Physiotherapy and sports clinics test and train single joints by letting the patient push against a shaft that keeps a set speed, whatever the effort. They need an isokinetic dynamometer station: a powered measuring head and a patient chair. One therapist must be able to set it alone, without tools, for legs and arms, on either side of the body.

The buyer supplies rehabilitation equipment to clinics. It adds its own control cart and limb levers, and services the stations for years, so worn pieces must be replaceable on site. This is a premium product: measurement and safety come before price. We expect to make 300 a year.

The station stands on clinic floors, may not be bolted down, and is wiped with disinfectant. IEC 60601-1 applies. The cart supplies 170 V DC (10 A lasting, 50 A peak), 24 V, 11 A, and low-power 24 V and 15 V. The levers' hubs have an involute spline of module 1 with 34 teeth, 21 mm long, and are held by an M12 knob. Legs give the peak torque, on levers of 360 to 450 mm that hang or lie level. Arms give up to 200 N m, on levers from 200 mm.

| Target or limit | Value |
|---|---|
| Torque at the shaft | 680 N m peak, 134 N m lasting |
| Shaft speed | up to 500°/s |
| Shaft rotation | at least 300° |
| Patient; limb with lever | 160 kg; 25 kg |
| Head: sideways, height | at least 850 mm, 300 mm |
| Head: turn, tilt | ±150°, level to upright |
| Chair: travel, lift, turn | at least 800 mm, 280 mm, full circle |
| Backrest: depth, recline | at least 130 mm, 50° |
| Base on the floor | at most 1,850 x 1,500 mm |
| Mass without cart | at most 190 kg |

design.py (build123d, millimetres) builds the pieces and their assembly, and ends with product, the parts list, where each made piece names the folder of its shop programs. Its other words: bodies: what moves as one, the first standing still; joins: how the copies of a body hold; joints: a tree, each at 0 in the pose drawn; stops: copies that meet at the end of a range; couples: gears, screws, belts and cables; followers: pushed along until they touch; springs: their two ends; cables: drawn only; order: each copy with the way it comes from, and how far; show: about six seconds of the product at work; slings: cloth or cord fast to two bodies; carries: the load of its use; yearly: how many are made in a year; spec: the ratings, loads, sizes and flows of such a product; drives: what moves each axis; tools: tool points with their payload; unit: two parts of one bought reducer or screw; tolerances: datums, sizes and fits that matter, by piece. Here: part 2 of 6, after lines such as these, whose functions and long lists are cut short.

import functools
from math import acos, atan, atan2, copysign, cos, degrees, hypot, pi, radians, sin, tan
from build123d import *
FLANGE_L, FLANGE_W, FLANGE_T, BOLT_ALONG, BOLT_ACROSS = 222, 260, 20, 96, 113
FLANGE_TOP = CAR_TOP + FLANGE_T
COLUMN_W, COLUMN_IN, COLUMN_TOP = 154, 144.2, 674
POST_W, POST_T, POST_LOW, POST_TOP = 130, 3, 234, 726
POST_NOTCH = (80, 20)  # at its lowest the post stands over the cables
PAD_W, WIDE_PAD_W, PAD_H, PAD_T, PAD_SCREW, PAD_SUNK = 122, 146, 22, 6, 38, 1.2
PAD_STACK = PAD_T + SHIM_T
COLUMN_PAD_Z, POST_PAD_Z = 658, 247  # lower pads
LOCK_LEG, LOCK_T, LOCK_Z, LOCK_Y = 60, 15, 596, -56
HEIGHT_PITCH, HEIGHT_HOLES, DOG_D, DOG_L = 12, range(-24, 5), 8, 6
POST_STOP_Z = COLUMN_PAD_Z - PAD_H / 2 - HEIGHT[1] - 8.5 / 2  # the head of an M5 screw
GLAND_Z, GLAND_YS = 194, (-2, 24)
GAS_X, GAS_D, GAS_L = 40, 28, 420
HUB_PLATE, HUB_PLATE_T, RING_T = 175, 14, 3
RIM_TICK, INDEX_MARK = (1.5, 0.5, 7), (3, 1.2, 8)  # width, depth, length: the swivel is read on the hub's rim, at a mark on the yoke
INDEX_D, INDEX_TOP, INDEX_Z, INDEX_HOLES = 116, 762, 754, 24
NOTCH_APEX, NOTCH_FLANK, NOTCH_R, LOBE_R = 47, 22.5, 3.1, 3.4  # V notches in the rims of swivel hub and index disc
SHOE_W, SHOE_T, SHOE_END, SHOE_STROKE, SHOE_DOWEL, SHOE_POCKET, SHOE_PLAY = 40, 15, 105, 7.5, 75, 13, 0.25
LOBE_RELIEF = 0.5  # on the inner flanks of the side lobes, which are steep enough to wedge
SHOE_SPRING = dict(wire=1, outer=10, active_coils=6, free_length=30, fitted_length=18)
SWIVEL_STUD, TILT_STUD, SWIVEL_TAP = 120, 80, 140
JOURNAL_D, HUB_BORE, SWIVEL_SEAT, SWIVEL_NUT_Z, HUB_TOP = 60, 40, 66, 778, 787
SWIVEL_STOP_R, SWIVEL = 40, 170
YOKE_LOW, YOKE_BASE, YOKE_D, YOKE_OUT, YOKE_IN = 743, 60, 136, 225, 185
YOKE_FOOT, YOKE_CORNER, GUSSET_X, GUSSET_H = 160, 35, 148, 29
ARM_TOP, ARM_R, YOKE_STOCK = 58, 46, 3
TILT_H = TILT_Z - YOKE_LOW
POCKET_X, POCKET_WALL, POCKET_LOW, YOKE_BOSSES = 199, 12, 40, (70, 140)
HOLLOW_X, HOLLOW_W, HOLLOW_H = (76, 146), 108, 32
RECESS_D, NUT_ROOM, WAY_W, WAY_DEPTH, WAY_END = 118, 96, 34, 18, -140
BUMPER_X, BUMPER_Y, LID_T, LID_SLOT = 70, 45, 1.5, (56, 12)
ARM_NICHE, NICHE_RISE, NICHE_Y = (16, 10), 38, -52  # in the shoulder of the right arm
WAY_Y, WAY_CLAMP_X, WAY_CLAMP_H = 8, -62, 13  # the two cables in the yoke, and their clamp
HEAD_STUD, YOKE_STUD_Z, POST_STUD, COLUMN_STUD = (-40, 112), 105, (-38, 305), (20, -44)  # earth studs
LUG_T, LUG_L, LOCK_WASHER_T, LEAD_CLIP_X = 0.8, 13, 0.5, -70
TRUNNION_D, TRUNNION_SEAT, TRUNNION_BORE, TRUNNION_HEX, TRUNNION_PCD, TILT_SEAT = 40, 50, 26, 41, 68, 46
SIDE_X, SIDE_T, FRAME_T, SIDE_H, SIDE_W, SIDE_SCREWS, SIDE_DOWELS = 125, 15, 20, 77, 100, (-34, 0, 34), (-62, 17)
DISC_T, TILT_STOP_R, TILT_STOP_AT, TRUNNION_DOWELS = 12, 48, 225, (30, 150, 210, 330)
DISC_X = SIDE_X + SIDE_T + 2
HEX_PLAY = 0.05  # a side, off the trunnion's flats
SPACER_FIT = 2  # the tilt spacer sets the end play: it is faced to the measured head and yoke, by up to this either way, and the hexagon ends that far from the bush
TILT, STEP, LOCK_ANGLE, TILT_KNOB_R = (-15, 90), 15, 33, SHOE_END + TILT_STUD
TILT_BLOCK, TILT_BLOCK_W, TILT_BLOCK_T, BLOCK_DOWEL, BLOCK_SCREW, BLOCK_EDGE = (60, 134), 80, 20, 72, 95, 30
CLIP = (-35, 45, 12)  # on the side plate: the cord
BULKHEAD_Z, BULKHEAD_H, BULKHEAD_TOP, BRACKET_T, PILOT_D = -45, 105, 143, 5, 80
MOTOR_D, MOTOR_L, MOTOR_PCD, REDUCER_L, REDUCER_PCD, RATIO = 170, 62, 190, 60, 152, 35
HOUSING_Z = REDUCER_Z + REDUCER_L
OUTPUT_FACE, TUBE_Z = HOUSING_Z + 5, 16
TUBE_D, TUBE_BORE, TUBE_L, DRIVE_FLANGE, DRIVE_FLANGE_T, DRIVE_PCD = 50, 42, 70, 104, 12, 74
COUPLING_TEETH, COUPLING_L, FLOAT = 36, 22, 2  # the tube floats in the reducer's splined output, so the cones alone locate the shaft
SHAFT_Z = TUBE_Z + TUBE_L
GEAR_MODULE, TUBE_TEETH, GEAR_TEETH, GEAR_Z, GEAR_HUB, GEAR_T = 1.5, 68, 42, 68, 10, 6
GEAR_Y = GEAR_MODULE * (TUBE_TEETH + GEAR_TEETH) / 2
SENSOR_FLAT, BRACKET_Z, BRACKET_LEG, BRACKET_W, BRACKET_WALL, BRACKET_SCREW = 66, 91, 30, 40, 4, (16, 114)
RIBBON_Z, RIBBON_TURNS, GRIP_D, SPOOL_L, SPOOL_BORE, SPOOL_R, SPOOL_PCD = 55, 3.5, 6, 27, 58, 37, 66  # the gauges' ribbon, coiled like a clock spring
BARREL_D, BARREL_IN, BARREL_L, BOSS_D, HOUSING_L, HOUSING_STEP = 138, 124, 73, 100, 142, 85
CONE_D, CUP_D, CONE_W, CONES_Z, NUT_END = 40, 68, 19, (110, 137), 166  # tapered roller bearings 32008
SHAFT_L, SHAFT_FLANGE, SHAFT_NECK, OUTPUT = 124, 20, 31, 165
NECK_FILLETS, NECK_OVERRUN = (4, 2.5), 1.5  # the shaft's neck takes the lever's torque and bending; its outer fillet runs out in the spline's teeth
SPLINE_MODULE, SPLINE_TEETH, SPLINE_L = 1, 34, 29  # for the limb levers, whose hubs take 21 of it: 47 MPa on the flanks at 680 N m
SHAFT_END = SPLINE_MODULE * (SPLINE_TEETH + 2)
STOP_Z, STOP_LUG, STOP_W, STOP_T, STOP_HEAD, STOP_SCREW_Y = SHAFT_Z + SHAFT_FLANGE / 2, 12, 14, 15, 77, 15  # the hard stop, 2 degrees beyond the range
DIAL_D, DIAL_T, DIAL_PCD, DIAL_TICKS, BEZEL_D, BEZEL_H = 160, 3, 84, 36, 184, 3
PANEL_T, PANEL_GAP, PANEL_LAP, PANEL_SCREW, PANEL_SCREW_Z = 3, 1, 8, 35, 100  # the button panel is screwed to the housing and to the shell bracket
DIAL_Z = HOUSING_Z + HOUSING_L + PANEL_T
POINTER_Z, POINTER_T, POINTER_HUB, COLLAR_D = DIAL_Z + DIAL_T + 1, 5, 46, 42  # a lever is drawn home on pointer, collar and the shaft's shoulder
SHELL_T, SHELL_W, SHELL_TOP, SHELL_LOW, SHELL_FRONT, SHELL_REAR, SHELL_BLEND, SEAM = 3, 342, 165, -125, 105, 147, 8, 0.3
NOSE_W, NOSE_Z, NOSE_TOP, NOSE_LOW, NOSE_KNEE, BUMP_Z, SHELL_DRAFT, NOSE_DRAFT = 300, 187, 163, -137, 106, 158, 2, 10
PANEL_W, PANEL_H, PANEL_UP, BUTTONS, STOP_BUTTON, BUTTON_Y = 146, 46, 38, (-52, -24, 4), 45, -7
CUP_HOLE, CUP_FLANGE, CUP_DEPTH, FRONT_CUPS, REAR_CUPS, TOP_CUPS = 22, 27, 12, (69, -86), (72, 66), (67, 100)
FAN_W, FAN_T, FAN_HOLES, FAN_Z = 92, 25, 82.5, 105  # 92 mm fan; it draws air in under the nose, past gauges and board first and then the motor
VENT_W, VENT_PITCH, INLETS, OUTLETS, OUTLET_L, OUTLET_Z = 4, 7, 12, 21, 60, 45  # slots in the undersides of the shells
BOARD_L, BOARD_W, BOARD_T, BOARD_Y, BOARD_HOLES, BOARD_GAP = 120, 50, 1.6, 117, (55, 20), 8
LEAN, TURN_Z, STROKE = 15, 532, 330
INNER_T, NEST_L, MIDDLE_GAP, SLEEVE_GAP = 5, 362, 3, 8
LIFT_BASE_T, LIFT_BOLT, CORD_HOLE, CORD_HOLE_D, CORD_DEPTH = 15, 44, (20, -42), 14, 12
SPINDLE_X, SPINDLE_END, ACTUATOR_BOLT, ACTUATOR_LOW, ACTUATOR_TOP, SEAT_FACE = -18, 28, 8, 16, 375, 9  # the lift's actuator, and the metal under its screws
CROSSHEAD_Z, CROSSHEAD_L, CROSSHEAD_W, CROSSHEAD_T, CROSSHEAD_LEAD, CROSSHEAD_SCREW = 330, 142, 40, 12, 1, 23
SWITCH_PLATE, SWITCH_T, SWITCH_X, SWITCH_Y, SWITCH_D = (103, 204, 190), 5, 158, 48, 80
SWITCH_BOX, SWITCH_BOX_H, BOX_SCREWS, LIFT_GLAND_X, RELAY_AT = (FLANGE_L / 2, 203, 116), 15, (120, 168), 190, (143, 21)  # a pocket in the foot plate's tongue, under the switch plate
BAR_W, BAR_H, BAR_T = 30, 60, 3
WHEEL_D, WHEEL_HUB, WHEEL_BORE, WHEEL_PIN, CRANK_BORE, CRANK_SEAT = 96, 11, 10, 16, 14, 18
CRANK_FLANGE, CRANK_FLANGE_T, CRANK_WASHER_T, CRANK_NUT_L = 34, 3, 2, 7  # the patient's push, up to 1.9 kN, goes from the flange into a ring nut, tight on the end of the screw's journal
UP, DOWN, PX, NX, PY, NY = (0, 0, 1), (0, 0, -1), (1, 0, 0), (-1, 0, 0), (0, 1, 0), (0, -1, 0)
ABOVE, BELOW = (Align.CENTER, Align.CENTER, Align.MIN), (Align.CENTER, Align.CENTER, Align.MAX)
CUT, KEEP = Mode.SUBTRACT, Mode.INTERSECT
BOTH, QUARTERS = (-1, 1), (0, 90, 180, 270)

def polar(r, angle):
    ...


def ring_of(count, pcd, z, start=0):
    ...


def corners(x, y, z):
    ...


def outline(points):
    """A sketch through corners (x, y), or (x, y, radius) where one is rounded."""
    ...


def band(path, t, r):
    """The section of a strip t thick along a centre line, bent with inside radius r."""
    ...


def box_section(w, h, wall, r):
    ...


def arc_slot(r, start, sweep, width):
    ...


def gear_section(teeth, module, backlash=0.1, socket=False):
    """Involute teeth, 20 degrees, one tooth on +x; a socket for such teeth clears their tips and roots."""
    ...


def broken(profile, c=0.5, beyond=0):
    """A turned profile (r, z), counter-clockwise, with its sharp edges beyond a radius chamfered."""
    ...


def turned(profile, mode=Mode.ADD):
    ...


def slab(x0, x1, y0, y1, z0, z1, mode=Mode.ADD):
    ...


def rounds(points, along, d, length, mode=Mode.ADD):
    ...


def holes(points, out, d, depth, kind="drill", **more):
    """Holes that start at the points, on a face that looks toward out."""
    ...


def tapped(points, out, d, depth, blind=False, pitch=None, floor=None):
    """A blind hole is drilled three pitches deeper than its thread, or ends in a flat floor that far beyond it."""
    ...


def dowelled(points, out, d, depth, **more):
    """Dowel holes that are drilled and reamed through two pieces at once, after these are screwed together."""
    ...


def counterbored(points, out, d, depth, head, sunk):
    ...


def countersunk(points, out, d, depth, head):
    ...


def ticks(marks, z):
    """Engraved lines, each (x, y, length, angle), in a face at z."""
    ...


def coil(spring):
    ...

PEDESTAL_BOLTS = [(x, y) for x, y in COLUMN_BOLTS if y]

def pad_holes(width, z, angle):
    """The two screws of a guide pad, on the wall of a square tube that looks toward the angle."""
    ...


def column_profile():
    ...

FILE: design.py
def make_column():
    wall = (COLUMN_W - COLUMN_IN) / 2
    with BuildPart() as p:
        extrude(column_profile(), COLUMN_TOP - FLANGE_TOP)
        for angle in QUARTERS:
            countersunk(*pad_holes(COLUMN_W, COLUMN_PAD_Z - FLANGE_TOP, angle), 4.5, wall, 9.4)
        holes([(-COLUMN_W / 2, LOCK_Y, LOCK_Z - FLANGE_TOP)], NX, 13, wall + 1)
        tapped([(-COLUMN_W / 2, y, GLAND_Z - FLANGE_TOP) for y in GLAND_YS], NX, 16, wall, pitch=1.5)
    return p.part


def make_lock_block():
    with BuildPart() as p:
        extrude(outline([(0, 0), (LOCK_LEG, 0), (LOCK_LEG, LOCK_T), (LOCK_T, LOCK_T), (LOCK_T, LOCK_LEG), (0, LOCK_LEG)]), LOCK_LEG / 2, both=True)
        tapped([(0, LOCK_Y + COLUMN_W / 2 + LOCK_T, 0)], NX, 12, LOCK_T)
    return p.part


def guide_pad(width, outer):
    """An outer pad is fixed in the outer tube of a pair, by inserts; an inner pad on the inner tube."""
    points = [(s * PAD_SCREW, 0, PAD_T) for s in BOTH]
    with BuildPart() as p:
        with BuildSketch():
            RectangleRounded(width, PAD_H, 4)
        extrude(amount=PAD_T)
        if outer:
            holes(points, UP, 5, PAD_T)
        else:
            countersunk(points, UP, 5.5, PAD_T, 11.2 + 2 * PAD_SUNK)
    return p.part


def make_outer_pad():
    return guide_pad(PAD_W, True)


def make_inner_pad():
    return guide_pad(PAD_W, False)


def make_wide_outer_pad():
    return guide_pad(WIDE_PAD_W, True)


def make_wide_inner_pad():
    return guide_pad(WIDE_PAD_W, False)


def post_level(angle):
    """One of the post's pads lies over the notch."""
    return POST_PAD_Z + POST_NOTCH[1] * (angle == 180)


def post_notch():
    y, z = POST_NOTCH[0] / 2, POST_NOTCH[1]
    return outline([(-y, -8), (y, -8), (y, z, 5.5), (-y, z, 5.5)])


def make_post():
    with BuildPart() as p:
        extrude(box_section(POST_W, POST_W, POST_T, 4), POST_TOP - POST_LOW)
        extrude(Plane.YZ * post_notch(), POST_W, dir=NX, mode=CUT)
        for angle in QUARTERS:
            holes(*pad_holes(POST_W, post_level(angle) - POST_LOW, angle), 5.3, POST_T)
        holes([(POST_W / 2, 0, POST_STOP_Z - POST_LOW)], PX, 5.3, POST_T)
        holes([(POST_W / 2, POST_STUD[0], POST_STUD[1] - POST_LOW)], PX, 4.3, POST_T)
        holes([(-POST_W / 2, LOCK_Y, LOCK_Z + k * HEIGHT_PITCH - POST_LOW) for k in HEIGHT_HOLES], NX, DOG_D + 0.2, POST_T)
    return p.part


SWIVEL_HUB = broken([(r, z - POST_TOP) for r, z in [
    (HUB_BORE / 2, POST_TOP), (HUB_PLATE / 2, POST_TOP), (HUB_PLATE / 2, POST_TOP + HUB_PLATE_T), (INDEX_D / 2, POST_TOP + HUB_PLATE_T),
    (INDEX_D / 2, INDEX_TOP), (JOURNAL_D / 2, INDEX_TOP), (JOURNAL_D / 2, HUB_TOP), (HUB_BORE / 2, HUB_TOP)]], 1)


def notched_rim(first, count):
    """The rim that a lock shoe takes hold of."""
    far = INDEX_D / 2 + 5
    half = (far - NOTCH_APEX) * tan(radians(NOTCH_FLANK))
    notch = outline([(NOTCH_APEX, 0, NOTCH_R), (far, -half), (far, half)])
    with BuildSketch() as s:
        Circle(INDEX_D / 2)
        with PolarLocations(0, count, first, count * STEP):
            add(notch, mode=CUT)
    return s.sketch


NOTCH_FLOOR = HUB_PLATE_T + RING_T - 0.5


RIM_TICKS = ring_of(INDEX_HOLES, HUB_PLATE + RIM_TICK[0] - 2 * RIM_TICK[1], HUB_PLATE_T)


def make_swivel_hub():
    notches = Circle(INDEX_D / 2 + 1) - notched_rim(0, INDEX_HOLES)
    with BuildPart() as p:
        turned(SWIVEL_HUB)  # M60x1.5 for the lock nut
        extrude(Plane.XY.offset(NOTCH_FLOOR) * notches, INDEX_TOP - POST_TOP - NOTCH_FLOOR, mode=CUT)
        rounds(RIM_TICKS, DOWN, RIM_TICK[0], RIM_TICK[2], CUT)
        holes([(0, SWIVEL_STOP_R, INDEX_TOP - POST_TOP)], UP, 6, 9, "press", blind=True)
        tapped([(GAS_X, 0, 0)], DOWN, 8, 11, blind=True)
    return p.part


def shoe_outline():
    """Three lobes in three notches; only the flanks at 22.5 and 37.5 degrees bear, and they free themselves. x is the distance from the locked axis."""
    valley = Vector(polar(NOTCH_APEX * sin(radians(NOTCH_FLANK)) / sin(radians(NOTCH_FLANK - STEP / 2)), STEP / 2))
    valley += Vector(polar(LOBE_RELIEF / sin(radians(2 * NOTCH_FLANK - STEP)), NOTCH_FLANK))
    x, y, _ = Vector(polar(NOTCH_APEX, STEP)) + Vector(polar(LOBE_RELIEF / sin(radians(2 * NOTCH_FLANK)), STEP + NOTCH_FLANK))
    half = [(valley.X, valley.Y, 2.55), (x, y, LOBE_R), (x + (SHOE_W / 2 - y) / tan(radians(STEP + NOTCH_FLANK)), SHOE_W / 2), (SHOE_END, SHOE_W / 2, 6)]
    return outline([(NOTCH_APEX, 0, LOBE_R), *half, *[(x, -y, *r) for x, y, *r in half[::-1]]])


def shoe_pocket():
    """For the spring and the dowel that it pushes on; the spring's seat has relieved corners."""
    near, seat, half = SHOE_DOWEL - 4 - SHOE_STROKE, SHOE_DOWEL + 4 + SHOE_SPRING["fitted_length"], SHOE_SPRING["outer"] / 2 + 0.3
    with BuildSketch() as s:
        add(outline([(near, -half, 5), (seat, -half), (seat, half), (near, half, 5)]))
        with Locations((seat - 2.6, half), (seat - 2.6, -half)):
            Circle(2.6)
    return s.sketch


def shoe_way(start):
    """The slot in which a lock shoe slides."""
    y, end = SHOE_W / 2 + 0.1, SHOE_END + SHOE_STROKE + 0.5
    return outline([(start, -y, 5.1), (end, -y, 5.1), (end, y, 5.1), (start, y, 5.1)])


SHOE_ROOM = SHOE_T + 2 * SHOE_PLAY


def make_lock_shoe():  # 12 kN at 680 N m, on two flanks
    body, pocket = shoe_outline(), shoe_pocket()
    with BuildPart() as p:
        extrude(body, SHOE_T)
        extrude(Plane.XY.offset(SHOE_T - SHOE_POCKET) * pocket, SHOE_POCKET, mode=CUT)
    return p.part


def make_shoe_spring():
    return coil(SHOE_SPRING)


def make_thrust_ring():
    with BuildPart() as p:
        Cylinder(HUB_PLATE / 2 - 1, RING_T, align=ABOVE)
        Cylinder(INDEX_D / 2 + 0.5, RING_T, align=ABOVE, mode=CUT)
    return p.part


def flanged_bush(bore, seat, length, flange, tight=0.04, t=2):
    """Its flange stands on z = 0."""
    return broken([(bore / 2, -length), ((seat + tight) / 2, -length), ((seat + tight) / 2, 0), (flange / 2, 0), (flange / 2, t), (bore / 2, t)], 0.4)


SWIVEL_BUSH = flanged_bush(JOURNAL_D + 0.15, SWIVEL_SEAT, 12, 78, 0.09)
TILT_BUSH = flanged_bush(TRUNNION_D + 0.1, TILT_SEAT, SIDE_T, 55, 0.08)
CRANK_BUSH = flanged_bush(CRANK_BORE, CRANK_SEAT, BAR_W, CRANK_FLANGE, t=CRANK_FLANGE_T)


def make_swivel_bush():
    with BuildPart() as p:
        turned(SWIVEL_BUSH)
    return p.part


def yoke_hollow(reach=0):
    """The cored room under the yoke's base; reach carries it on as a core print."""
    with BuildPart() as p:
        slab(-HOLLOW_X[0], -HOLLOW_X[1], -HOLLOW_W / 2, HOLLOW_W / 2, -reach - 9, HOLLOW_H)
        fillet([e for e in p.edges() if e.center().Z > -reach - 8], 8)
    return p.part


def arm_outline(inset, low, *corner):
    """An arm seen along the tilt axis, from low up."""
    y, top = YOKE_D / 2 - inset, TILT_H + ARM_TOP - inset
    return outline([(-y, low, *corner), (y, low, *corner), (y, top, ARM_R - inset), (-y, top, ARM_R - inset)])


def yoke_casting():
    """Parted on y = 0, with stock under the base, on it, and outside the arms."""
    rise, high = YOKE_CORNER / (YOKE_OUT - YOKE_FOOT), TILT_H + ARM_TOP
    half = [(YOKE_FOOT - YOKE_STOCK / rise, -YOKE_STOCK, 8), (YOKE_OUT + YOKE_STOCK, YOKE_CORNER + YOKE_STOCK * rise, 8), (YOKE_OUT + YOKE_STOCK, high + 20), (YOKE_IN, high + 20),
            (YOKE_IN, YOKE_BASE + GUSSET_H, 12), (GUSSET_X + 4, YOKE_BASE + YOKE_STOCK, 6)]
    y = YOKE_D / 2
    side = outline([(-y, -10), (y, -10), (y, high - 1.5, ARM_R), (0, high), (-y, high - 1.5, ARM_R)])
    with BuildPart() as p:
        extrude(Plane.XZ * outline(half + [(-x, *rest) for x, *rest in half[::-1]]), y + 1, both=True, taper=1.1)
        extrude(Plane.YZ * side, YOKE_OUT + 9, both=True, mode=KEEP)
        rim = p.faces().filter_by(lambda f: abs(f.normal_at().Y) > 0.99 or f.center().Z > TILT_H + 10 and abs(f.normal_at().X) < 0.1)
        fillet([e for f in rim for e in f.edges() if sum(e.is_same(o) for g in rim for o in g.edges()) == 1], 4)
        with BuildSketch(Plane.XZ.offset(-NICHE_Y)), Locations(((YOKE_IN + YOKE_OUT) / 2, TILT_H + NICHE_RISE)):
            RectangleRounded(*ARM_NICHE, 3)
        extrude(amount=y + NICHE_Y, taper=-5, mode=CUT)
        fillet(p.faces().filter_by(Plane.XZ).filter_by(lambda f: abs(f.center().Y - NICHE_Y) < 0.01).edges(), 2)
    return p.part


def arm_pocket():
    with BuildSketch() as s:
        add(arm_outline(POCKET_WALL, POCKET_LOW, 12))
        with Locations(*[(0, z) for z in YOKE_BOSSES]):
            Circle(8, mode=CUT)
    return s.sketch


def swivel_groove():
    return arc_slot(SWIVEL_STOP_R, 90 - SWIVEL + 0.6, 2 * SWIVEL - 1.2, 7)


def cable_way():
    return outline([(WAY_END, -WAY_W / 2, 9), (0, -WAY_W / 2), (0, WAY_W / 2), (WAY_END, WAY_W / 2, 9)]) + Circle(NUT_ROOM / 2)


TRUNNION_PINS = [(*polar(TRUNNION_PCD / 2, a), 0) for a in TRUNNION_DOWELS]
INDEX_MARKS = ring_of(2, YOKE_D + INDEX_MARK[0] - 2 * INDEX_MARK[1], 0, 90)
RECESS_H, NUT_FLOOR, GROOVE_H = INDEX_TOP + 2 - YOKE_LOW, SWIVEL_NUT_Z - 2 - YOKE_LOW, 4


def make_yoke():
    pocket, groove, way, slot = arm_pocket(), swivel_groove(), cable_way(), shoe_way(45)
    with BuildPart() as p:
        add(yoke_casting())
        add(yoke_hollow(), mode=CUT)
        slab(-YOKE_OUT, YOKE_OUT, -YOKE_D, YOKE_D, 0, 2 * TILT_H, KEEP)
        slab(WAY_END - 5, 5 - WAY_END, -YOKE_D, YOKE_D, YOKE_BASE, TILT_H, CUT)
        rounds([(0, 0, 0)], UP, RECESS_D, RECESS_H, CUT)
        rounds(INDEX_MARKS, UP, INDEX_MARK[0], INDEX_MARK[2], CUT)
        extrude(slot, SHOE_ROOM, mode=CUT)
        holes([(SHOE_DOWEL, 0, SHOE_ROOM)], DOWN, 8, 15, "press", blind=True)
        extrude(Plane.XY.offset(RECESS_H) * groove, GROOVE_H, mode=CUT)
        extrude(Plane.XY.offset(YOKE_BASE - WAY_DEPTH) * way, WAY_DEPTH + 5, mode=CUT)
        rounds([(0, 0, NUT_FLOOR)], UP, NUT_ROOM, YOKE_BASE, CUT)
        holes([(0, 0, RECESS_H)], DOWN, SWIVEL_SEAT, NUT_FLOOR - RECESS_H, "bore")
        for s in BOTH:
            extrude(Plane.YZ.offset(s * POCKET_X) * pocket, YOKE_OUT - POCKET_X, dir=(s, 0, 0), mode=CUT)
            holes([(s * POCKET_X, 0, TILT_H)], (s, 0, 0), TRUNNION_SEAT, POCKET_X - YOKE_IN, "bore")
            tapped([(s * POCKET_X, y, TILT_H + z) for y, z, _ in ring_of(6, TRUNNION_PCD, 0)], (s, 0, 0), 8, POCKET_X - YOKE_IN)
            tapped([(s * YOKE_OUT, 0, z) for z in YOKE_BOSSES], (s, 0, 0), 5, 10, blind=True)
        holes([(-POCKET_X, s * WAY_Y, YOKE_BASE - 10) for s in BOTH], NX, 13, POCKET_X + WAY_END + 9)
        tapped([(WAY_CLAMP_X, 0, YOKE_BASE - WAY_DEPTH)], UP, 4, 9, blind=True)
        tapped([(-POCKET_X, 0, YOKE_STUD_Z)], NX, 4, 9, blind=True)
        holes([(YOKE_OUT - 25, 0, INDEX_Z - YOKE_LOW)], PX, 16, 32, "flat")
        holes([(YOKE_OUT - 57, 0, INDEX_Z - YOKE_LOW)], PX, 13, YOKE_OUT - 57 - SWIVEL_TAP, "flat")
        tapped([(SWIVEL_TAP, 0, INDEX_Z - YOKE_LOW)], PX, 12, SWIVEL_TAP - SHOE_END - 4, blind=True)
        dowelled([(POCKET_X, y, TILT_H + z) for y, z, _ in TRUNNION_PINS], PX, 8, POCKET_X - YOKE_IN)
        tapped([(s * BUMPER_X, BUMPER_Y, YOKE_BASE) for s in BOTH], UP, 5, 10, blind=True)
    return p.part


def make_yoke_cover():
    with BuildPart() as p:
        extrude(arm_outline(POCKET_WALL / 2, POCKET_LOW - 1, 8), LID_T)
        holes([(0, z, LID_T) for z in YOKE_BOSSES], UP, 5.5, LID_T)
    return p.part


def make_yoke_lid():
    with BuildPart() as p:
        extrude(outline([(x, y, 6) for x, y in ((WAY_END - 3, -58), (-WAY_END + 3, -58), (-WAY_END + 3, 58), (WAY_END - 3, 58))]), LID_T)
        holes([(s * BUMPER_X, BUMPER_Y, LID_T) for s in BOTH], UP, 5.5, LID_T)
        with BuildSketch(), Locations((0, BUMPER_Y)):
            RectangleRounded(*LID_SLOT, 2)
        extrude(amount=LID_T, mode=CUT)
    return p.part


# =========================================================================== head
TRUNNION = broken([(r, POCKET_X - x) for r, x in [
    (TRUNNION_BORE / 2, POCKET_X + 8), (42, POCKET_X + 8), (42, POCKET_X), (TRUNNION_SEAT / 2 - 0.02, POCKET_X), (TRUNNION_SEAT / 2 - 0.02, DISC_X + DISC_T + 0.2),
    (23.5, DISC_X + DISC_T + 0.2), (23.5, DISC_X + SPACER_FIT), (TRUNNION_D / 2 - 0.02, DISC_X + SPACER_FIT), (TRUNNION_D / 2 - 0.02, SIDE_X), (TRUNNION_BORE / 2, SIDE_X)]])
HEX_FROM, HEX_TO = POCKET_X - DISC_X - DISC_T - 0.2, POCKET_X - DISC_X - SPACER_FIT


def make_trunnion():
    with BuildPart() as p:
        turned(TRUNNION)
        with BuildSketch(Plane.XY.offset(HEX_FROM)):
            Circle(TRUNNION_SEAT)
            RegularPolygon(TRUNNION_HEX / 2 - HEX_PLAY, 6, major_radius=False, mode=CUT)
        extrude(amount=HEX_TO - HEX_FROM, mode=CUT)
        holes(ring_of(6, TRUNNION_PCD, 0), UP, 9, 8)
        dowelled([(x, y, -8) for x, y, _ in TRUNNION_PINS], DOWN, 8, 8)  # those of the left trunnion stay empty
    return p.part


def make_tilt_bush():
    with BuildPart() as p:
        turned(TILT_BUSH)
    return p.part


TILT_SPACER = broken([(23.7, 0), (27.5, 0), (27.5, DISC_T), (23.7, DISC_T)], 0.3)


def make_tilt_spacer():
    with BuildPart() as p:
        turned(TILT_SPACER)
    return p.part


def disc_rim():
    return notched_rim(90 - LOCK_ANGLE - TILT[1] - STEP, (TILT[1] - TILT[0]) // STEP + 3)


def disc_slot():
    return arc_slot(TILT_STOP_R, 90 - TILT_STOP_AT - TILT[1] + 0.3, TILT[1] - TILT[0] - 0.6, 8.5)


def disc_hexagon():
    with BuildSketch() as s:
        RegularPolygon(TRUNNION_HEX / 2, 6, major_radius=False)
    return s.sketch


def make_index_disc():  # x is the head's rear, y is up
    rim, slot, hexagon = disc_rim(), disc_slot(), disc_hexagon()
    with BuildPart() as p:
        extrude(rim, DISC_T)
        extrude(slot, DISC_T, mode=CUT)
        extrude(hexagon, DISC_T, mode=CUT)
    return p.part


LOCK_WAY = Vector(polar(1, 90 - LOCK_ANGLE))
LOCK_ALONG = Vector(polar(1, -LOCK_ANGLE))
BULKHEAD_MID = -BULKHEAD_Z - FRAME_T / 2


def lock_point(r, u=0):
    return tuple(LOCK_WAY * r + LOCK_ALONG * u)[:2]


def side_plate(shape):
    """x is the head's rear, y is up on the lock plate and down on the other, z outward."""
    extrude(shape, SIDE_T)
    holes([(0, 0, SIDE_T)], UP, TILT_SEAT, SIDE_T, "bore")
    counterbored([(BULKHEAD_MID, y, SIDE_T) for y in SIDE_SCREWS], UP, 9, SIDE_T, 15, 9)


def make_side_plate():
    shape = outline([(x, y, 12) for x, y in ((-SIDE_W / 2, -SIDE_H), (SIDE_W / 2, -SIDE_H), (SIDE_W / 2, SIDE_H), (-SIDE_W / 2, SIDE_H))])
    with BuildPart() as p:
        side_plate(shape)
        tapped([(CLIP[0], CLIP[1] + CLIP[2], SIDE_T)], UP, 4, SIDE_T)
    return p.part


def make_lock_plate():  # the side plate that carries the tilt lock
    far, u = BLOCK_SCREW + 14, TILT_BLOCK_W / 2 + 2
    shape = outline([(-SIDE_W / 2, -SIDE_H, 12), (SIDE_W / 2, -SIDE_H, 12), (SIDE_W / 2, -10, 20), (*lock_point(far, u), 8), (*lock_point(far, -u), 8), (-SIDE_W / 2, SIDE_H - 30, 20)])
    with BuildPart() as p:
        side_plate(shape)
        dowelled([(BULKHEAD_MID, y, SIDE_T) for y in SIDE_DOWELS] + [(*lock_point(BLOCK_DOWEL, s * BLOCK_EDGE), SIDE_T) for s in BOTH], UP, 10, SIDE_T)
        holes([(*polar(TILT_STOP_R, 90 - TILT_STOP_AT), SIDE_T), (*lock_point(SHOE_DOWEL), SIDE_T)], UP, 8, SIDE_T, "press")
        tapped([(*lock_point(BLOCK_SCREW, s * BLOCK_EDGE), SIDE_T) for s in BOTH], UP, 8, SIDE_T)
    return p.part


LOCK_PIN_X = SIDE_X + SIDE_T + TILT_BLOCK_T / 2


def make_tilt_block():  # x is the distance from the tilt axis
    slot = shoe_way(TILT_BLOCK[0] - 12)
    with BuildPart() as p:
        slab(*TILT_BLOCK, -TILT_BLOCK_W / 2, TILT_BLOCK_W / 2, 0, TILT_BLOCK_T)
        extrude(slot, SHOE_ROOM, mode=CUT)
        dowelled([(BLOCK_DOWEL, s * BLOCK_EDGE, TILT_BLOCK_T) for s in BOTH], UP, 10, TILT_BLOCK_T)
        counterbored([(BLOCK_SCREW, s * BLOCK_EDGE, TILT_BLOCK_T) for s in BOTH], UP, 9, TILT_BLOCK_T, 14, 8.5)
        tapped([(TILT_BLOCK[1], 0, TILT_BLOCK_T / 2)], PX, 12, TILT_BLOCK[1] - SHOE_END - 4, blind=True)
    return p.part


def bulkhead_outline():
    half = [(SIDE_X, -80, 6), (SIDE_X, 80, 6), (78, 100, 12), (78, BULKHEAD_TOP, 6)]
    return outline([(90, -BULKHEAD_H, 10), *half, *[(-x, y, r) for x, y, r in half[::-1]], (-90, -BULKHEAD_H, 10)])


BOARD_SCREWS = [(x, y) for x, y, _ in corners(*BOARD_HOLES, 0)]


def make_bulkhead():  # the two edges that seat the side plates are milled square
    with BuildPart() as p:
        extrude(bulkhead_outline(), FRAME_T)
        holes([(0, 0, FRAME_T)], UP, PILOT_D, FRAME_T, "bore")
        tapped(ring_of(8, REDUCER_PCD, FRAME_T, 22.5) + ring_of(4, MOTOR_PCD, FRAME_T), UP, 8, FRAME_T)
        tapped([(s * x, y, FRAME_T) for x, y in (FRONT_CUPS, REAR_CUPS) for s in BOTH], UP, 5, FRAME_T)
        tapped([(x, BOARD_Y + y, FRAME_T) for x, y in BOARD_SCREWS], UP, 3, 7, blind=True)
        tapped([(*HEAD_STUD, 0), (LEAD_CLIP_X, HEAD_STUD[1] - CLIP[2], 0)], DOWN, 4, 10, blind=True)
        for s in BOTH:
            tapped([(s * SIDE_X, y, FRAME_T / 2) for y in SIDE_SCREWS], (s, 0, 0), 8, 16, blind=True)
        dowelled([(SIDE_X, y, FRAME_T / 2) for y in SIDE_DOWELS], PX, 10, 13, blind=True)
        tapped([(s * 35, BULKHEAD_TOP, FRAME_T / 2) for s in BOTH], PY, 5, 11, blind=True)
    return p.part


def make_shell_bracket():  # x across, y toward the rear
    with BuildPart() as p:
        front, rear = -TOP_CUPS[1] - 12, -BULKHEAD_Z
        extrude(outline([(-80, front, 8), (80, front, 8), (80, front + 26, 8), (48, front + 50), (48, rear, 4), (-48, rear, 4), (-48, front + 50), (-80, front + 26, 8)]), BRACKET_T)
        holes([(s * 35, BULKHEAD_MID, BRACKET_T) for s in BOTH], UP, 5.5, BRACKET_T)
        tapped([(s * x, -z, BRACKET_T) for x, z in (TOP_CUPS, (PANEL_SCREW, PANEL_SCREW_Z)) for s in BOTH], UP, 5, BRACKET_T)
    return p.part


def hobbed(teeth, module, z, length, backlash=0.1):
    gaps = Circle(module * (teeth / 2 + 2), mode=Mode.PRIVATE) - gear_section(teeth, module, backlash)
    return extrude(Plane.XY.offset(z) * gaps, length, mode=Mode.PRIVATE)


TUBE_TIP, COUPLING_TIP, SPLINE_PLAY = GEAR_MODULE * (TUBE_TEETH + 2) / 2, GEAR_MODULE * (COUPLING_TEETH + 2) / 2, 0.04
WALL_END = TUBE_L - DRIVE_FLANGE_T
SENSING_TUBE = broken([(TUBE_BORE / 2, 0), (COUPLING_TIP, 0), (COUPLING_TIP, COUPLING_L), (TUBE_D / 2, COUPLING_L),
                       (TUBE_D / 2, WALL_END), (TUBE_TIP, WALL_END), (TUBE_TIP, TUBE_L), (TUBE_BORE / 2, TUBE_L)])


def make_sensing_tube():  # 55 MPa of shear at 680 N m
    gaps = [hobbed(TUBE_TEETH, GEAR_MODULE, WALL_END, DRIVE_FLANGE_T), hobbed(COUPLING_TEETH, GEAR_MODULE, 0, COUPLING_L, SPLINE_PLAY)]
    with BuildPart() as p:
        turned(SENSING_TUBE)
        add(gaps, mode=CUT)
        tapped(ring_of(6, DRIVE_PCD, TUBE_L, 30), UP, 10, DRIVE_FLANGE_T)
        tapped(ring_of(3, SPOOL_PCD, WALL_END), DOWN, 3, 9, blind=True)
    return p.part


SPOOL_Z = TUBE_Z + WALL_END - SPOOL_L
LUG_R, RIBBON_WAY = BARREL_IN / 2 - 1, (RIBBON_Z - SPOOL_Z - 5, RIBBON_Z - SPOOL_Z + 5)
LEAD_SPOOL = broken([(SPOOL_BORE / 2, 0), (LUG_R, 0), (LUG_R, RIBBON_WAY[0]), (SPOOL_R, RIBBON_WAY[0]), (SPOOL_R, RIBBON_WAY[1]), (LUG_R, RIBBON_WAY[1]),
                     (LUG_R, RIBBON_WAY[1] + 3), (SPOOL_R, RIBBON_WAY[1] + 3), (SPOOL_R, SPOOL_L), (SPOOL_BORE / 2, SPOOL_L)])


def make_lead_spool():  # 1,100 mm of ribbon lie in 4.4 turns on its hub or 2.9 at the housing's wall; the shaft takes 3.5 +- 0.46
    with BuildPart() as p:
        turned(LEAD_SPOOL)
        holes(ring_of(3, SPOOL_PCD, 0), DOWN, 3.2, SPOOL_L)
        holes([(0, -SPOOL_R, RIBBON_Z - SPOOL_Z)], NY, GRIP_D, SPOOL_R - SPOOL_BORE / 2 + 0.5)
    return p.part


CONE_SEAT, SHAFT_THREAD = (CONES_Z[0] - SHAFT_Z, CONES_Z[1] + CONE_W - SHAFT_Z - 3), (NUT_END - SHAFT_Z, CONES_Z[1] + CONE_W - SHAFT_Z)
SPLINE_Z = SHAFT_L - SPLINE_L
NECK_SPAN = (SHAFT_THREAD[0] + 1, SPLINE_Z + NECK_OVERRUN)  # the hob runs out here


def shaft_profile(stock=0):
    """The shaft without its neck; with stock on the seat of the cones, it is the shaft before grinding."""
    seat, spigot = CONE_D / 2 + 0.01 + stock, TUBE_BORE / 2 - 0.02
    return broken([(0, -DRIVE_FLANGE_T), (spigot, -DRIVE_FLANGE_T), (spigot, 0), (LUG_R, 0), (LUG_R, SHAFT_FLANGE), (24, SHAFT_FLANGE), (24, CONE_SEAT[0]), (seat, CONE_SEAT[0]), (seat, CONE_SEAT[1]),
                   (CONE_D / 2, CONE_SEAT[1] + 0.5), (CONE_D / 2, SHAFT_THREAD[0]), (SHAFT_END / 2, SHAFT_THREAD[0]), (SHAFT_END / 2, SHAFT_L), (0, SHAFT_L)])


def shaft_flange():
    """The flange with the lug that meets the stop block."""
    with BuildSketch() as s:
        Circle(DRIVE_FLANGE / 2)
        Rectangle(LUG_R + 2, STOP_LUG, align=(Align.MIN, Align.CENTER))
        fillet(s.vertices().filter_by(lambda v: 0 < v.X < LUG_R and abs(v.Y) > 1), 4.1)
    return s.sketch


def make_lever_shaft():
    waste, gaps = Circle(LUG_R + 1) - shaft_flange(), hobbed(SPLINE_TEETH, SPLINE_MODULE, SPLINE_Z, SPLINE_L, SPLINE_PLAY)
    with BuildPart() as p:
        turned(shaft_profile())  # M40x1.5 for the lock nut
        turned([(SHAFT_NECK / 2, NECK_SPAN[0], NECK_FILLETS[0]), (CONE_D, NECK_SPAN[0]), (CONE_D, NECK_SPAN[1]), (SHAFT_NECK / 2, NECK_SPAN[1], NECK_FILLETS[1])], CUT)
        turned([(CONE_D / 2 - 0.3, CONE_SEAT[0]), (CONE_D, CONE_SEAT[0]), (CONE_D, CONE_SEAT[0] + 3), (CONE_D / 2 - 0.3, CONE_SEAT[0] + 3)], CUT)  # relief for the wheel
        extrude(waste, SHAFT_FLANGE, mode=CUT)
        add(gaps, mode=CUT)
        tapped([(0, 0, SHAFT_L)], UP, 12, 20, blind=True)  # for the knob that draws a lever home
        counterbored(ring_of(6, DRIVE_PCD, SHAFT_FLANGE, 30), UP, 11, SHAFT_FLANGE, 17, 11)
    return p.part


def make_stop_block():  # a T, whose leg reaches through the housing; 12 kN at 680 N m
    tip, y = DRIVE_FLANGE / 2 + 2, STOP_W / 2 - 0.1
    with BuildPart() as p:
        with BuildSketch():
            add(outline([(-60, -23), (-60, 23), (-STOP_HEAD, 23, 2), (-STOP_HEAD, -23, 2)]))
            Circle(BARREL_D / 2, mode=CUT)
            add(outline([(-tip, -y, 2), (-tip, y, 2), (-STOP_HEAD, y), (-STOP_HEAD, -y)]))
        extrude(amount=STOP_T)
        holes([(-STOP_HEAD, s * STOP_SCREW_Y, STOP_T / 2) for s in BOTH], NX, 6.6, 11)
    return p.part


CUP_SEATS, CUP_R = (CONES_Z[0] + CONE_W - HOUSING_Z, CONES_Z[1] - HOUSING_Z), (CUP_D - 0.03) / 2  # N7
OUTPUT_HOUSING = broken([(BARREL_IN / 2, 0), (MOTOR_D / 2, 0), (MOTOR_D / 2, 12), (BARREL_D / 2, 12), (BARREL_D / 2, HOUSING_STEP), (BOSS_D / 2, HOUSING_STEP), (BOSS_D / 2, HOUSING_L),
                         (CUP_D / 2 + 1, HOUSING_L), (CUP_D / 2 + 1, CUP_SEATS[1] + CONE_W + 2), (CUP_R, CUP_SEATS[1] + CONE_W + 2), (CUP_R, CUP_SEATS[1]), (30, CUP_SEATS[1]),
                         (30, CUP_SEATS[0]), (CUP_R, CUP_SEATS[0]), (CUP_R, BARREL_L), (BARREL_IN / 2, BARREL_L)], 1)
BRACKET_SCREWS = [(s * BRACKET_SCREW[0], SENSOR_FLAT, BRACKET_SCREW[1]) for s in BOTH]
GEAR_WINDOW = (GEAR_Z + GEAR_HUB - 6 - HOUSING_Z, BRACKET_Z - 1 - HOUSING_Z)


def gear_window():
    return outline([(s * 30, z, 7) for s, z in zip((-1, 1, 1, -1), sorted(2 * GEAR_WINDOW))])


def stop_window():
    y, z = STOP_W / 2, STOP_T / 2 + 3.1
    return outline([(a * y, STOP_Z - HOUSING_Z + b * z, 3.05) for a, b in ((-1, -1), (1, -1), (1, 1), (-1, 1))])

def make_output_housing():
    with BuildPart() as p:
        turned(OUTPUT_HOUSING)
        extrude(Plane.XZ.offset(-50) * gear_window(), 25, dir=PY, mode=CUT)
        slab(-30, 30, SENSOR_FLAT, BARREL_D, sum(GEAR_WINDOW) / 2, HOUSING_STEP, CUT)
        holes(ring_of(8, REDUCER_PCD, 0, 22.5), DOWN, 9, 12)
        holes([(0, BARREL_D / 2, RIBBON_Z - HOUSING_Z)], PY, GRIP_D, (BARREL_D - BARREL_IN) / 2 + 0.5)
        extrude(Plane.YZ.offset(-55) * stop_window(), 20, dir=NX, mode=CUT)
        tapped([(-BARREL_D / 2, s * STOP_SCREW_Y, STOP_Z - HOUSING_Z) for s in BOTH], NX, 6, 10)
        tapped([(x, y, z - HOUSING_Z) for x, y, z in BRACKET_SCREWS], PY, 4, 8, blind=True)
        tapped(ring_of(4, DIAL_PCD, HOUSING_L, 45), UP, 3, 8, blind=True)
    return p.part


GEAR_TIP = GEAR_MODULE * (GEAR_TEETH + 2) / 2
SENSOR_GEAR = broken([(3, 0), (7, 0), (7, GEAR_HUB), (GEAR_TIP, GEAR_HUB), (GEAR_TIP, GEAR_HUB + GEAR_T), (3, GEAR_HUB + GEAR_T)], 0.3, 3)


def make_sensor_gear():  # pinned to the potentiometer's shaft
    gaps = hobbed(GEAR_TEETH, GEAR_MODULE, GEAR_HUB, GEAR_T)
    with BuildPart() as p:
        turned(SENSOR_GEAR)
        add(gaps, mode=CUT)
        holes([(7, 0, GEAR_HUB / 2)], PX, 2, 14, "press")
    return p.part


def make_sensor_bracket():  # an angle, its corner at the origin
    with BuildPart() as p:
        slab(-BRACKET_W / 2, BRACKET_W / 2, 0, BRACKET_LEG, 0, BRACKET_WALL)
        slab(-BRACKET_W / 2, BRACKET_W / 2, 0, BRACKET_WALL, 0, BRACKET_LEG)
        holes([(x, BRACKET_WALL, z - BRACKET_Z) for x, _, z in BRACKET_SCREWS], PY, 4.5, BRACKET_WALL)
        holes([(0, GEAR_Y - SENSOR_FLAT, 0)], DOWN, 10.1, BRACKET_WALL)
    return p.part


DIAL_MARKS = [(*polar(40, 360 * k / DIAL_TICKS + 5), 34, 360 * k / DIAL_TICKS + 5) for k in range(DIAL_TICKS)]
DIAL_MARKS = [(*polar(48, a), 18, a) if a % 90 == 45 else (x, y, n, a) for x, y, n, a in DIAL_MARKS]


def make_dial():
    with BuildPart() as p:
        Cylinder(DIAL_D / 2 + 3, DIAL_T, align=ABOVE)
        holes([(0, 0, DIAL_T)], UP, COLLAR_D + 1, DIAL_T)
        countersunk(ring_of(4, DIAL_PCD, DIAL_T, 45), UP, 3.4, DIAL_T, 6.9)
        ticks(DIAL_MARKS, DIAL_T)
    return p.part


SHAFT_COLLAR = broken([(SHAFT_END / 2 + 0.05, 0), (COLLAR_D / 2, 0), (COLLAR_D / 2, POINTER_Z - NUT_END), (SHAFT_END / 2 + 0.05, POINTER_Z - NUT_END)], 0.4)


def make_shaft_collar():
    with BuildPart() as p:
        turned(SHAFT_COLLAR)
    return p.part


def pointer_outline():
    return Circle(POINTER_HUB / 2) + outline([(15, -7), (36, -7), (77, -15, 2), (77, 15, 2), (36, 7), (15, 7)])


def pointer_spline():
    return gear_section(SPLINE_TEETH, SPLINE_MODULE, 0, True)


def make_pointer():
    shape, spline = pointer_outline(), pointer_spline()
    with BuildPart() as p:
        extrude(shape, POINTER_T)
        extrude(spline, POINTER_T, mode=CUT)
        tapped([(-POINTER_HUB / 2, 0, POINTER_T / 2)], NX, 3, 7)
    return p.part


def lump(profile, width, draft, edge, inset):
    """A rounded side profile (z, y), as wide as width at the seam, with drafted sides; inset gives the room in it."""
    side = offset(outline(profile), -inset) if inset else outline(profile)
    with BuildPart() as p:
        extrude(Plane((0, 0, 0), (0, 0, 1), (-1, 0, 0)) * side, width, both=True)
        for s in BOTH:
            split(bisect_by=Plane((s * (width / 2 - inset / cos(radians(draft))), 0, 0), z_dir=(s, 0, tan(radians(draft)))), keep=Keep.BOTTOM)
        sides = p.faces().filter_by(lambda f: abs(f.normal_at().X) > 0.9)
        fillet([e for f in sides for e in f.edges() if e.center().Z > -35], edge - inset)
        split(bisect_by=Plane.XY.offset(-4 - inset), keep=Keep.TOP)
    return p.part


def shell_body(front, inset):
    """Either shell, its seam on z = 0 and its depth along +z."""
    k = tan(radians(SHELL_DRAFT))
    top, low = (lambda y, z: y - k * z), (lambda y, z: y + k * z)
    if front:
        crown = NOSE_Z - (NOSE_TOP - k * NOSE_Z - NOSE_KNEE) / (1 - k)
        wide = [(SHELL_FRONT, low(SHELL_LOW, SHELL_FRONT), 24), (SHELL_FRONT, top(SHELL_TOP, SHELL_FRONT), 50)]
        nose = [(NOSE_Z, low(NOSE_LOW, NOSE_Z), 26), (NOSE_Z, NOSE_KNEE, 26), (crown, top(NOSE_TOP, crown), 24), (-40, top(NOSE_TOP, -40))]
    else:
        wide = [(SHELL_REAR, low(SHELL_LOW, SHELL_REAR), 128), (SHELL_REAR, top(SHELL_TOP, SHELL_REAR), 84)]
        nose = [(92, low(NOSE_LOW, 92), 24), (BUMP_Z, -45, 24), (BUMP_Z, 14, 40), (120, 100, 24), (-40, 110)]
    bodies = [lump([(-40, low(SHELL_LOW, -40)), *wide, (-40, top(SHELL_TOP, -40))], SHELL_W, SHELL_DRAFT + 1, 20, inset),
              lump([(-40, low(NOSE_LOW, -40)), *nose], NOSE_W, NOSE_DRAFT, 18, inset)]
    with BuildPart() as p:
        add(bodies)
        fillet([e for e in new_edges(*bodies, combined=p.part) if e.center().Z > -3.9 - inset], SHELL_BLEND + inset)
        if front:  # the raised ring round the dial
            with Locations((0, 0, NOSE_Z - inset)):
                Cone(BEZEL_D / 2 - inset / 4, BEZEL_D / 2 - inset / 4 - 2 * BEZEL_H, BEZEL_H, align=ABOVE)
    return p.part


def shell(front):
    outside, room = shell_body(front, 0), shell_body(front, SHELL_T)
    with BuildPart() as p:
        add(outside)
        add(room, mode=CUT)
        split(bisect_by=Plane.XY.offset(SEAM / 2), keep=Keep.TOP)
    return p.part


PANEL = Plane(Vector(0, NOSE_KNEE, NOSE_Z) + Vector(0, 1, -1).normalized() * PANEL_UP, PX, (0, 1, 1))
TRUNNION_GAP, CORD_NOTCH, CORD_D = TRUNNION_SEAT + 4, 45, 11
CUP_Y = BULKHEAD_TOP + BRACKET_T + CUP_DEPTH


def panel_window():
    return PANEL * RectangleRounded(PANEL_W, PANEL_H, 3.5)


def underside(z):
    """The outer face of either shell's underside, that far from the seam."""
    k = tan(radians(SHELL_DRAFT))
    return Plane((0, NOSE_LOW + k * z, z), PX, (0, -1, k))


def vents(count, length):
    """A row of slots; length gives each its own, from its place."""
    with BuildSketch() as s:
        for x in (VENT_PITCH * (k - (count - 1) / 2) for k in range(count)):
            with Locations((x, 0)):
                SlotOverall(length(x), VENT_W, rotation=90)
    return s.sketch


def inlet():
    return underside(FAN_Z) * vents(INLETS, lambda x: 2 * round(((FAN_W / 2 - 2) ** 2 - x ** 2) ** 0.5))


def outlet():
    return underside(OUTLET_Z) * vents(OUTLETS, lambda x: OUTLET_L)


FAN_SCREWS = corners(FAN_HOLES / 2, FAN_HOLES / 2, 0)


def make_front_shell():
    formed, window, slots, under = shell(True), panel_window(), inlet(), underside(FAN_Z)
    with BuildPart() as p:
        add(formed)
        rounds([(-SHELL_W, 0, 0)], PX, TRUNNION_GAP, 2 * SHELL_W, CUT)
        rounds([(0, 0, NOSE_Z + BEZEL_H)], DOWN, DIAL_D, 10, CUT)
        extrude(window, 5, both=True, mode=CUT)
        extrude(slots, 5, both=True, mode=CUT)
        holes([under.from_local_coords(q) for q in FAN_SCREWS], under.z_dir, 4.5, SHELL_T + 1)
        holes([(s * FRONT_CUPS[0], FRONT_CUPS[1], NOSE_Z) for s in BOTH], UP, CUP_HOLE + 0.5, 6)
        rounds([(-SHELL_W, -CORD_NOTCH, 0)], PX, CORD_D, SHELL_W, CUT)  # for the hand-held stop's cord
        holes([(s * TOP_CUPS[0], CUP_Y + 1, TOP_CUPS[1]) for s in BOTH], PY, CUP_HOLE + 0.5, 8)
    return p.part


def make_rear_shell():  # seen from behind: its x is the head's -x
    formed, way, slots = shell(False), Vector(0, LOCK_WAY.Y, LOCK_WAY.X), outlet()
    with BuildPart() as p:
        add(formed)
        extrude(slots, 5, both=True, mode=CUT)
        rounds([(-SHELL_W, 0, 0)], PX, TRUNNION_GAP, 2 * SHELL_W, CUT)
        rounds([(SHELL_W, -CORD_NOTCH, 0)], NX, CORD_D, SHELL_W, CUT)
        holes([(s * REAR_CUPS[0], REAR_CUPS[1], SHELL_REAR) for s in BOTH], UP, CUP_HOLE + 0.5, 6)
        holes([tuple(Vector(-LOCK_PIN_X, 0, 0) + way * TILT_KNOB_R)], tuple(way), 16, 30, "flat")
    return p.part


SCREW_CUP = broken([(2.75, -CUP_DEPTH), (CUP_HOLE / 2, -CUP_DEPTH), (CUP_HOLE / 2, 0), (CUP_FLANGE / 2, 0), (CUP_FLANGE / 2, 1.5), (9, 1.5), (9, 3 - CUP_DEPTH), (2.75, 3 - CUP_DEPTH)], 0.4)


def make_screw_cup():
    with BuildPart() as p:
        turned(SCREW_CUP)
    return p.part


KEY_FACE = PANEL.offset(-SHELL_T - PANEL_GAP)
PANEL_LINE, PANEL_TOP = sum(KEY_FACE.offset(-PANEL_T / 2).origin), BULKHEAD_TOP + BRACKET_T + PANEL_T  # y + z along the middle of its sloping face
PANEL_PATH = [(-BOSS_D / 2, DIAL_Z - PANEL_T / 2), (PANEL_LINE - DIAL_Z + PANEL_T / 2, DIAL_Z - PANEL_T / 2), (PANEL_TOP - PANEL_T / 2, PANEL_LINE - PANEL_TOP + PANEL_T / 2), (PANEL_TOP - PANEL_T / 2, PANEL_SCREW_Z - 10)]
PANEL_SCREWS = [(s * PANEL_SCREW, PANEL_TOP, PANEL_SCREW_Z) for s in BOTH]
BUTTON_SPOTS, STOP_SPOT = [(x, BUTTON_Y, 0) for x in BUTTONS], (STOP_BUTTON, BUTTON_Y + 2, 0)


def make_button_panel():
    """A leg under the dial, the sloping face that the shell's window shows, and a flange on the shell bracket."""
    w, r, top = PANEL_W / 2 + PANEL_LAP, BOSS_D / 2, PANEL_SCREW + 14
    leg = [(r - 12, -r + 8, 8), (r, 0), (w, NOSE_KNEE - 20), (w, 2 * PANEL_TOP)]
    flange = [(top, PANEL_PATH[-1][1], 6), (top, TOP_CUPS[1] + 16, 3), (w, TOP_CUPS[1] + 16, 3), (w, NOSE_Z)]
    with BuildPart() as p:
        extrude(Plane.YZ * band(PANEL_PATH, PANEL_T, PANEL_T), w, both=True)
        extrude(outline(leg + [(-x, *rest) for x, *rest in leg[::-1]]), NOSE_Z, mode=KEEP)
        extrude(Plane.XZ * outline(flange + [(-x, *rest) for x, *rest in flange[::-1]]), 2 * PANEL_TOP, both=True, mode=KEEP)
        holes([(0, 0, DIAL_Z)], UP, CUP_D + 2, PANEL_T)
        holes(ring_of(4, DIAL_PCD, DIAL_Z, 45), UP, 3.4, PANEL_T)
        holes(PANEL_SCREWS, PY, 6, PANEL_T)
        holes([KEY_FACE.from_local_coords(q) for q in BUTTON_SPOTS], KEY_FACE.z_dir, 12.2, PANEL_T)
        holes([KEY_FACE.from_local_coords(STOP_SPOT)], KEY_FACE.z_dir, 16.2, PANEL_T)
    return p.part


def make_amplifier_board():
    with BuildPart() as p:
        Box(BOARD_L, BOARD_W, BOARD_T, align=ABOVE)
        holes([(x, y, BOARD_T) for x, y in BOARD_SCREWS], UP, 3.2, BOARD_T)
    return p.part


# =========================================================================== pedestal
LEVEL = Rot(0, LEAN, 0)  # turns what is level into the lift's own axes


def mitre(low, high):
    """Cuts a leaning tube level at both ends."""
    split(bisect_by=Plane((0, 0, low), z_dir=(Plane(LEVEL)).z_dir), keep=Keep.TOP)
    split(bisect_by=Plane((0, 0, high), z_dir=(Plane(LEVEL)).z_dir), keep=Keep.BOTTOM)


def pad_level(mouth, way, width, angle):
    """The middle of a pad that lies at the mouth of its tube (way 1: the upper), outside walls width apart; it follows the mitre on one wall."""
    slope = round((width / 2 + PAD_STACK) * tan(radians(LEAN)))
    follows = angle == (180 if way > 0 else 0)
    return mouth - way * (PAD_H / 2 + (4 - slope if follows else slope))


def inner_level(angle):
    """The side pads of the inner tube lie under the slots of the crosshead."""
    return pad_level(NEST_L, 1, POST_W, angle) if angle % 180 == 0 else CROSSHEAD_Z - 3 - PAD_H / 2


def middle_level(angle):
    return pad_level(NEST_L, 1, COLUMN_W, angle)


def middle_mouth(angle):
    return pad_level(MIDDLE_GAP, -1, POST_W, angle)


def outer_mouth(angle):
    return pad_level(SLEEVE_GAP, -1, COLUMN_W, angle)


def cord_groove():
    x, y = CORD_HOLE
    return outline([(x, y - 6, 5.5), (FLANGE_L / 2 + 12, y - 6, 5.5), (FLANGE_L / 2 + 12, y + 6, 5.5), (x, y + 6, 5.5)])


def actuator_seat(z, way, origin):
    """A face square to the lift in a level plate, for an end of the actuator at z; the plate's origin lies at the height origin on the lift's axis."""
    lean = Rot(0, -LEAN, 0)
    at = lambda y, up: tuple((lean * Pos(SPINDLE_X, y, z + way * up - origin)).position)
    out = Plane(lean).z_dir * way
    holes([at(0, SEAT_FACE + 1)], tuple(out), SPINDLE_END + 2, SEAT_FACE + 1, "flat")
    holes([at(s * ACTUATOR_BOLT, 0) for s in BOTH], tuple(out), 6.6, SEAT_FACE)
    holes([at(s * ACTUATOR_BOLT, -SEAT_FACE - 5) for s in BOTH], tuple(-out), 11, 5, "flat")


def switch_box_outline(inset, r):
    x0, x1, w = SWITCH_BOX
    return outline([(x, y, r) for x, y in ((x0 + inset, inset - w / 2), (x1 - inset, inset - w / 2), (x1 - inset, w / 2 - inset), (x0 + inset, w / 2 - inset))])


def switch_box_room():
    """The pocket, with a boss round each screw."""
    with BuildSketch() as s:
        add(switch_box_outline(3, 5.5))
        with Locations((BOX_SCREWS[0] - 10, 0)):
            SlotCenterToCenter(20, 10, mode=CUT)
        with Locations((BOX_SCREWS[1], 0)):
            Circle(5, mode=CUT)
        fillet(s.vertices().filter_by(lambda v: abs(v.X - SWITCH_BOX[0] - 3) < 0.01 and abs(v.Y) < 6), 5.5)
    return s.sketch


def foot_outline():
    (x, y), (x0, x1, w) = CORD_HOLE, SWITCH_BOX
    half = [(-x0, FLANGE_W / 2, 3), (x0, FLANGE_W / 2, 3), (x0, w / 2, 4), (x1, w / 2, 4)]
    with BuildSketch() as s:
        add(outline(half + [(u, -v, r) for u, v, r in half[::-1]]))
        with Locations((SPINDLE_X, 0)):
            Circle(SPINDLE_END / 2 + 2, mode=CUT)  # for the actuator's screws
        with Locations((x + 6, y)):
            SlotOverall(32, 20, mode=CUT)  # the lift's lead rises here
    return s.sketch


def make_foot_plate():
    shape, room = foot_outline(), switch_box_room()
    with BuildPart() as p:
        extrude(shape, FLANGE_T)
        extrude(Plane.XY.offset(FLANGE_T) * room, -SWITCH_BOX_H, mode=CUT)
        extrude(cord_groove(), CORD_DEPTH, mode=CUT)
        counterbored([(x, y, FLANGE_T) for x, y in PEDESTAL_BOLTS], UP, 11, FLANGE_T, 17, 12)
        counterbored(corners(LIFT_BOLT, LIFT_BOLT - 24, 0), DOWN, 11, FLANGE_T, 17, 11)
        tapped([(x, 0, FLANGE_T) for x in BOX_SCREWS], UP, 5, 12, blind=True)
        tapped([(*RELAY_AT, FLANGE_T - SWITCH_BOX_H)], UP, 3, FLANGE_T - SWITCH_BOX_H)
    return p.part


def make_switch_plate():  # the lid of the wiring: it lifts off with both foot switches
    x0, x1, w = SWITCH_PLATE
    with BuildPart() as p:
        extrude(outline([(x0, -w / 2, 4), (x1, -w / 2, 4), (x1, w / 2, 4), (x0, w / 2, 4)]), SWITCH_T)
        holes([(SWITCH_X + a * 25, b * SWITCH_Y, SWITCH_T) for a in BOTH for b in BOTH], UP, 4.5, SWITCH_T)
        holes([(SWITCH_X, b * SWITCH_Y, SWITCH_T) for b in BOTH], UP, 14, SWITCH_T)
        holes([(x, 0, SWITCH_T) for x in BOX_SCREWS], UP, 5.5, SWITCH_T)
        tapped([(LIFT_GLAND_X, 0, SWITCH_T)], UP, 16, SWITCH_T, pitch=1.5)
    return p.part


def make_lift_base():
    side = POST_W - 2 * INNER_T
    with BuildPart() as p:
        slab(-side / 2 - 2, side / 2 - 2, -side / 2, side / 2, 0, LIFT_BASE_T)
        tapped(corners(LIFT_BOLT, LIFT_BOLT - 24, LIFT_BASE_T), UP, 10, LIFT_BASE_T)
        holes([(*CORD_HOLE, LIFT_BASE_T)], UP, CORD_HOLE_D, LIFT_BASE_T)
        actuator_seat(ACTUATOR_LOW, 1, 0)
    return p.part
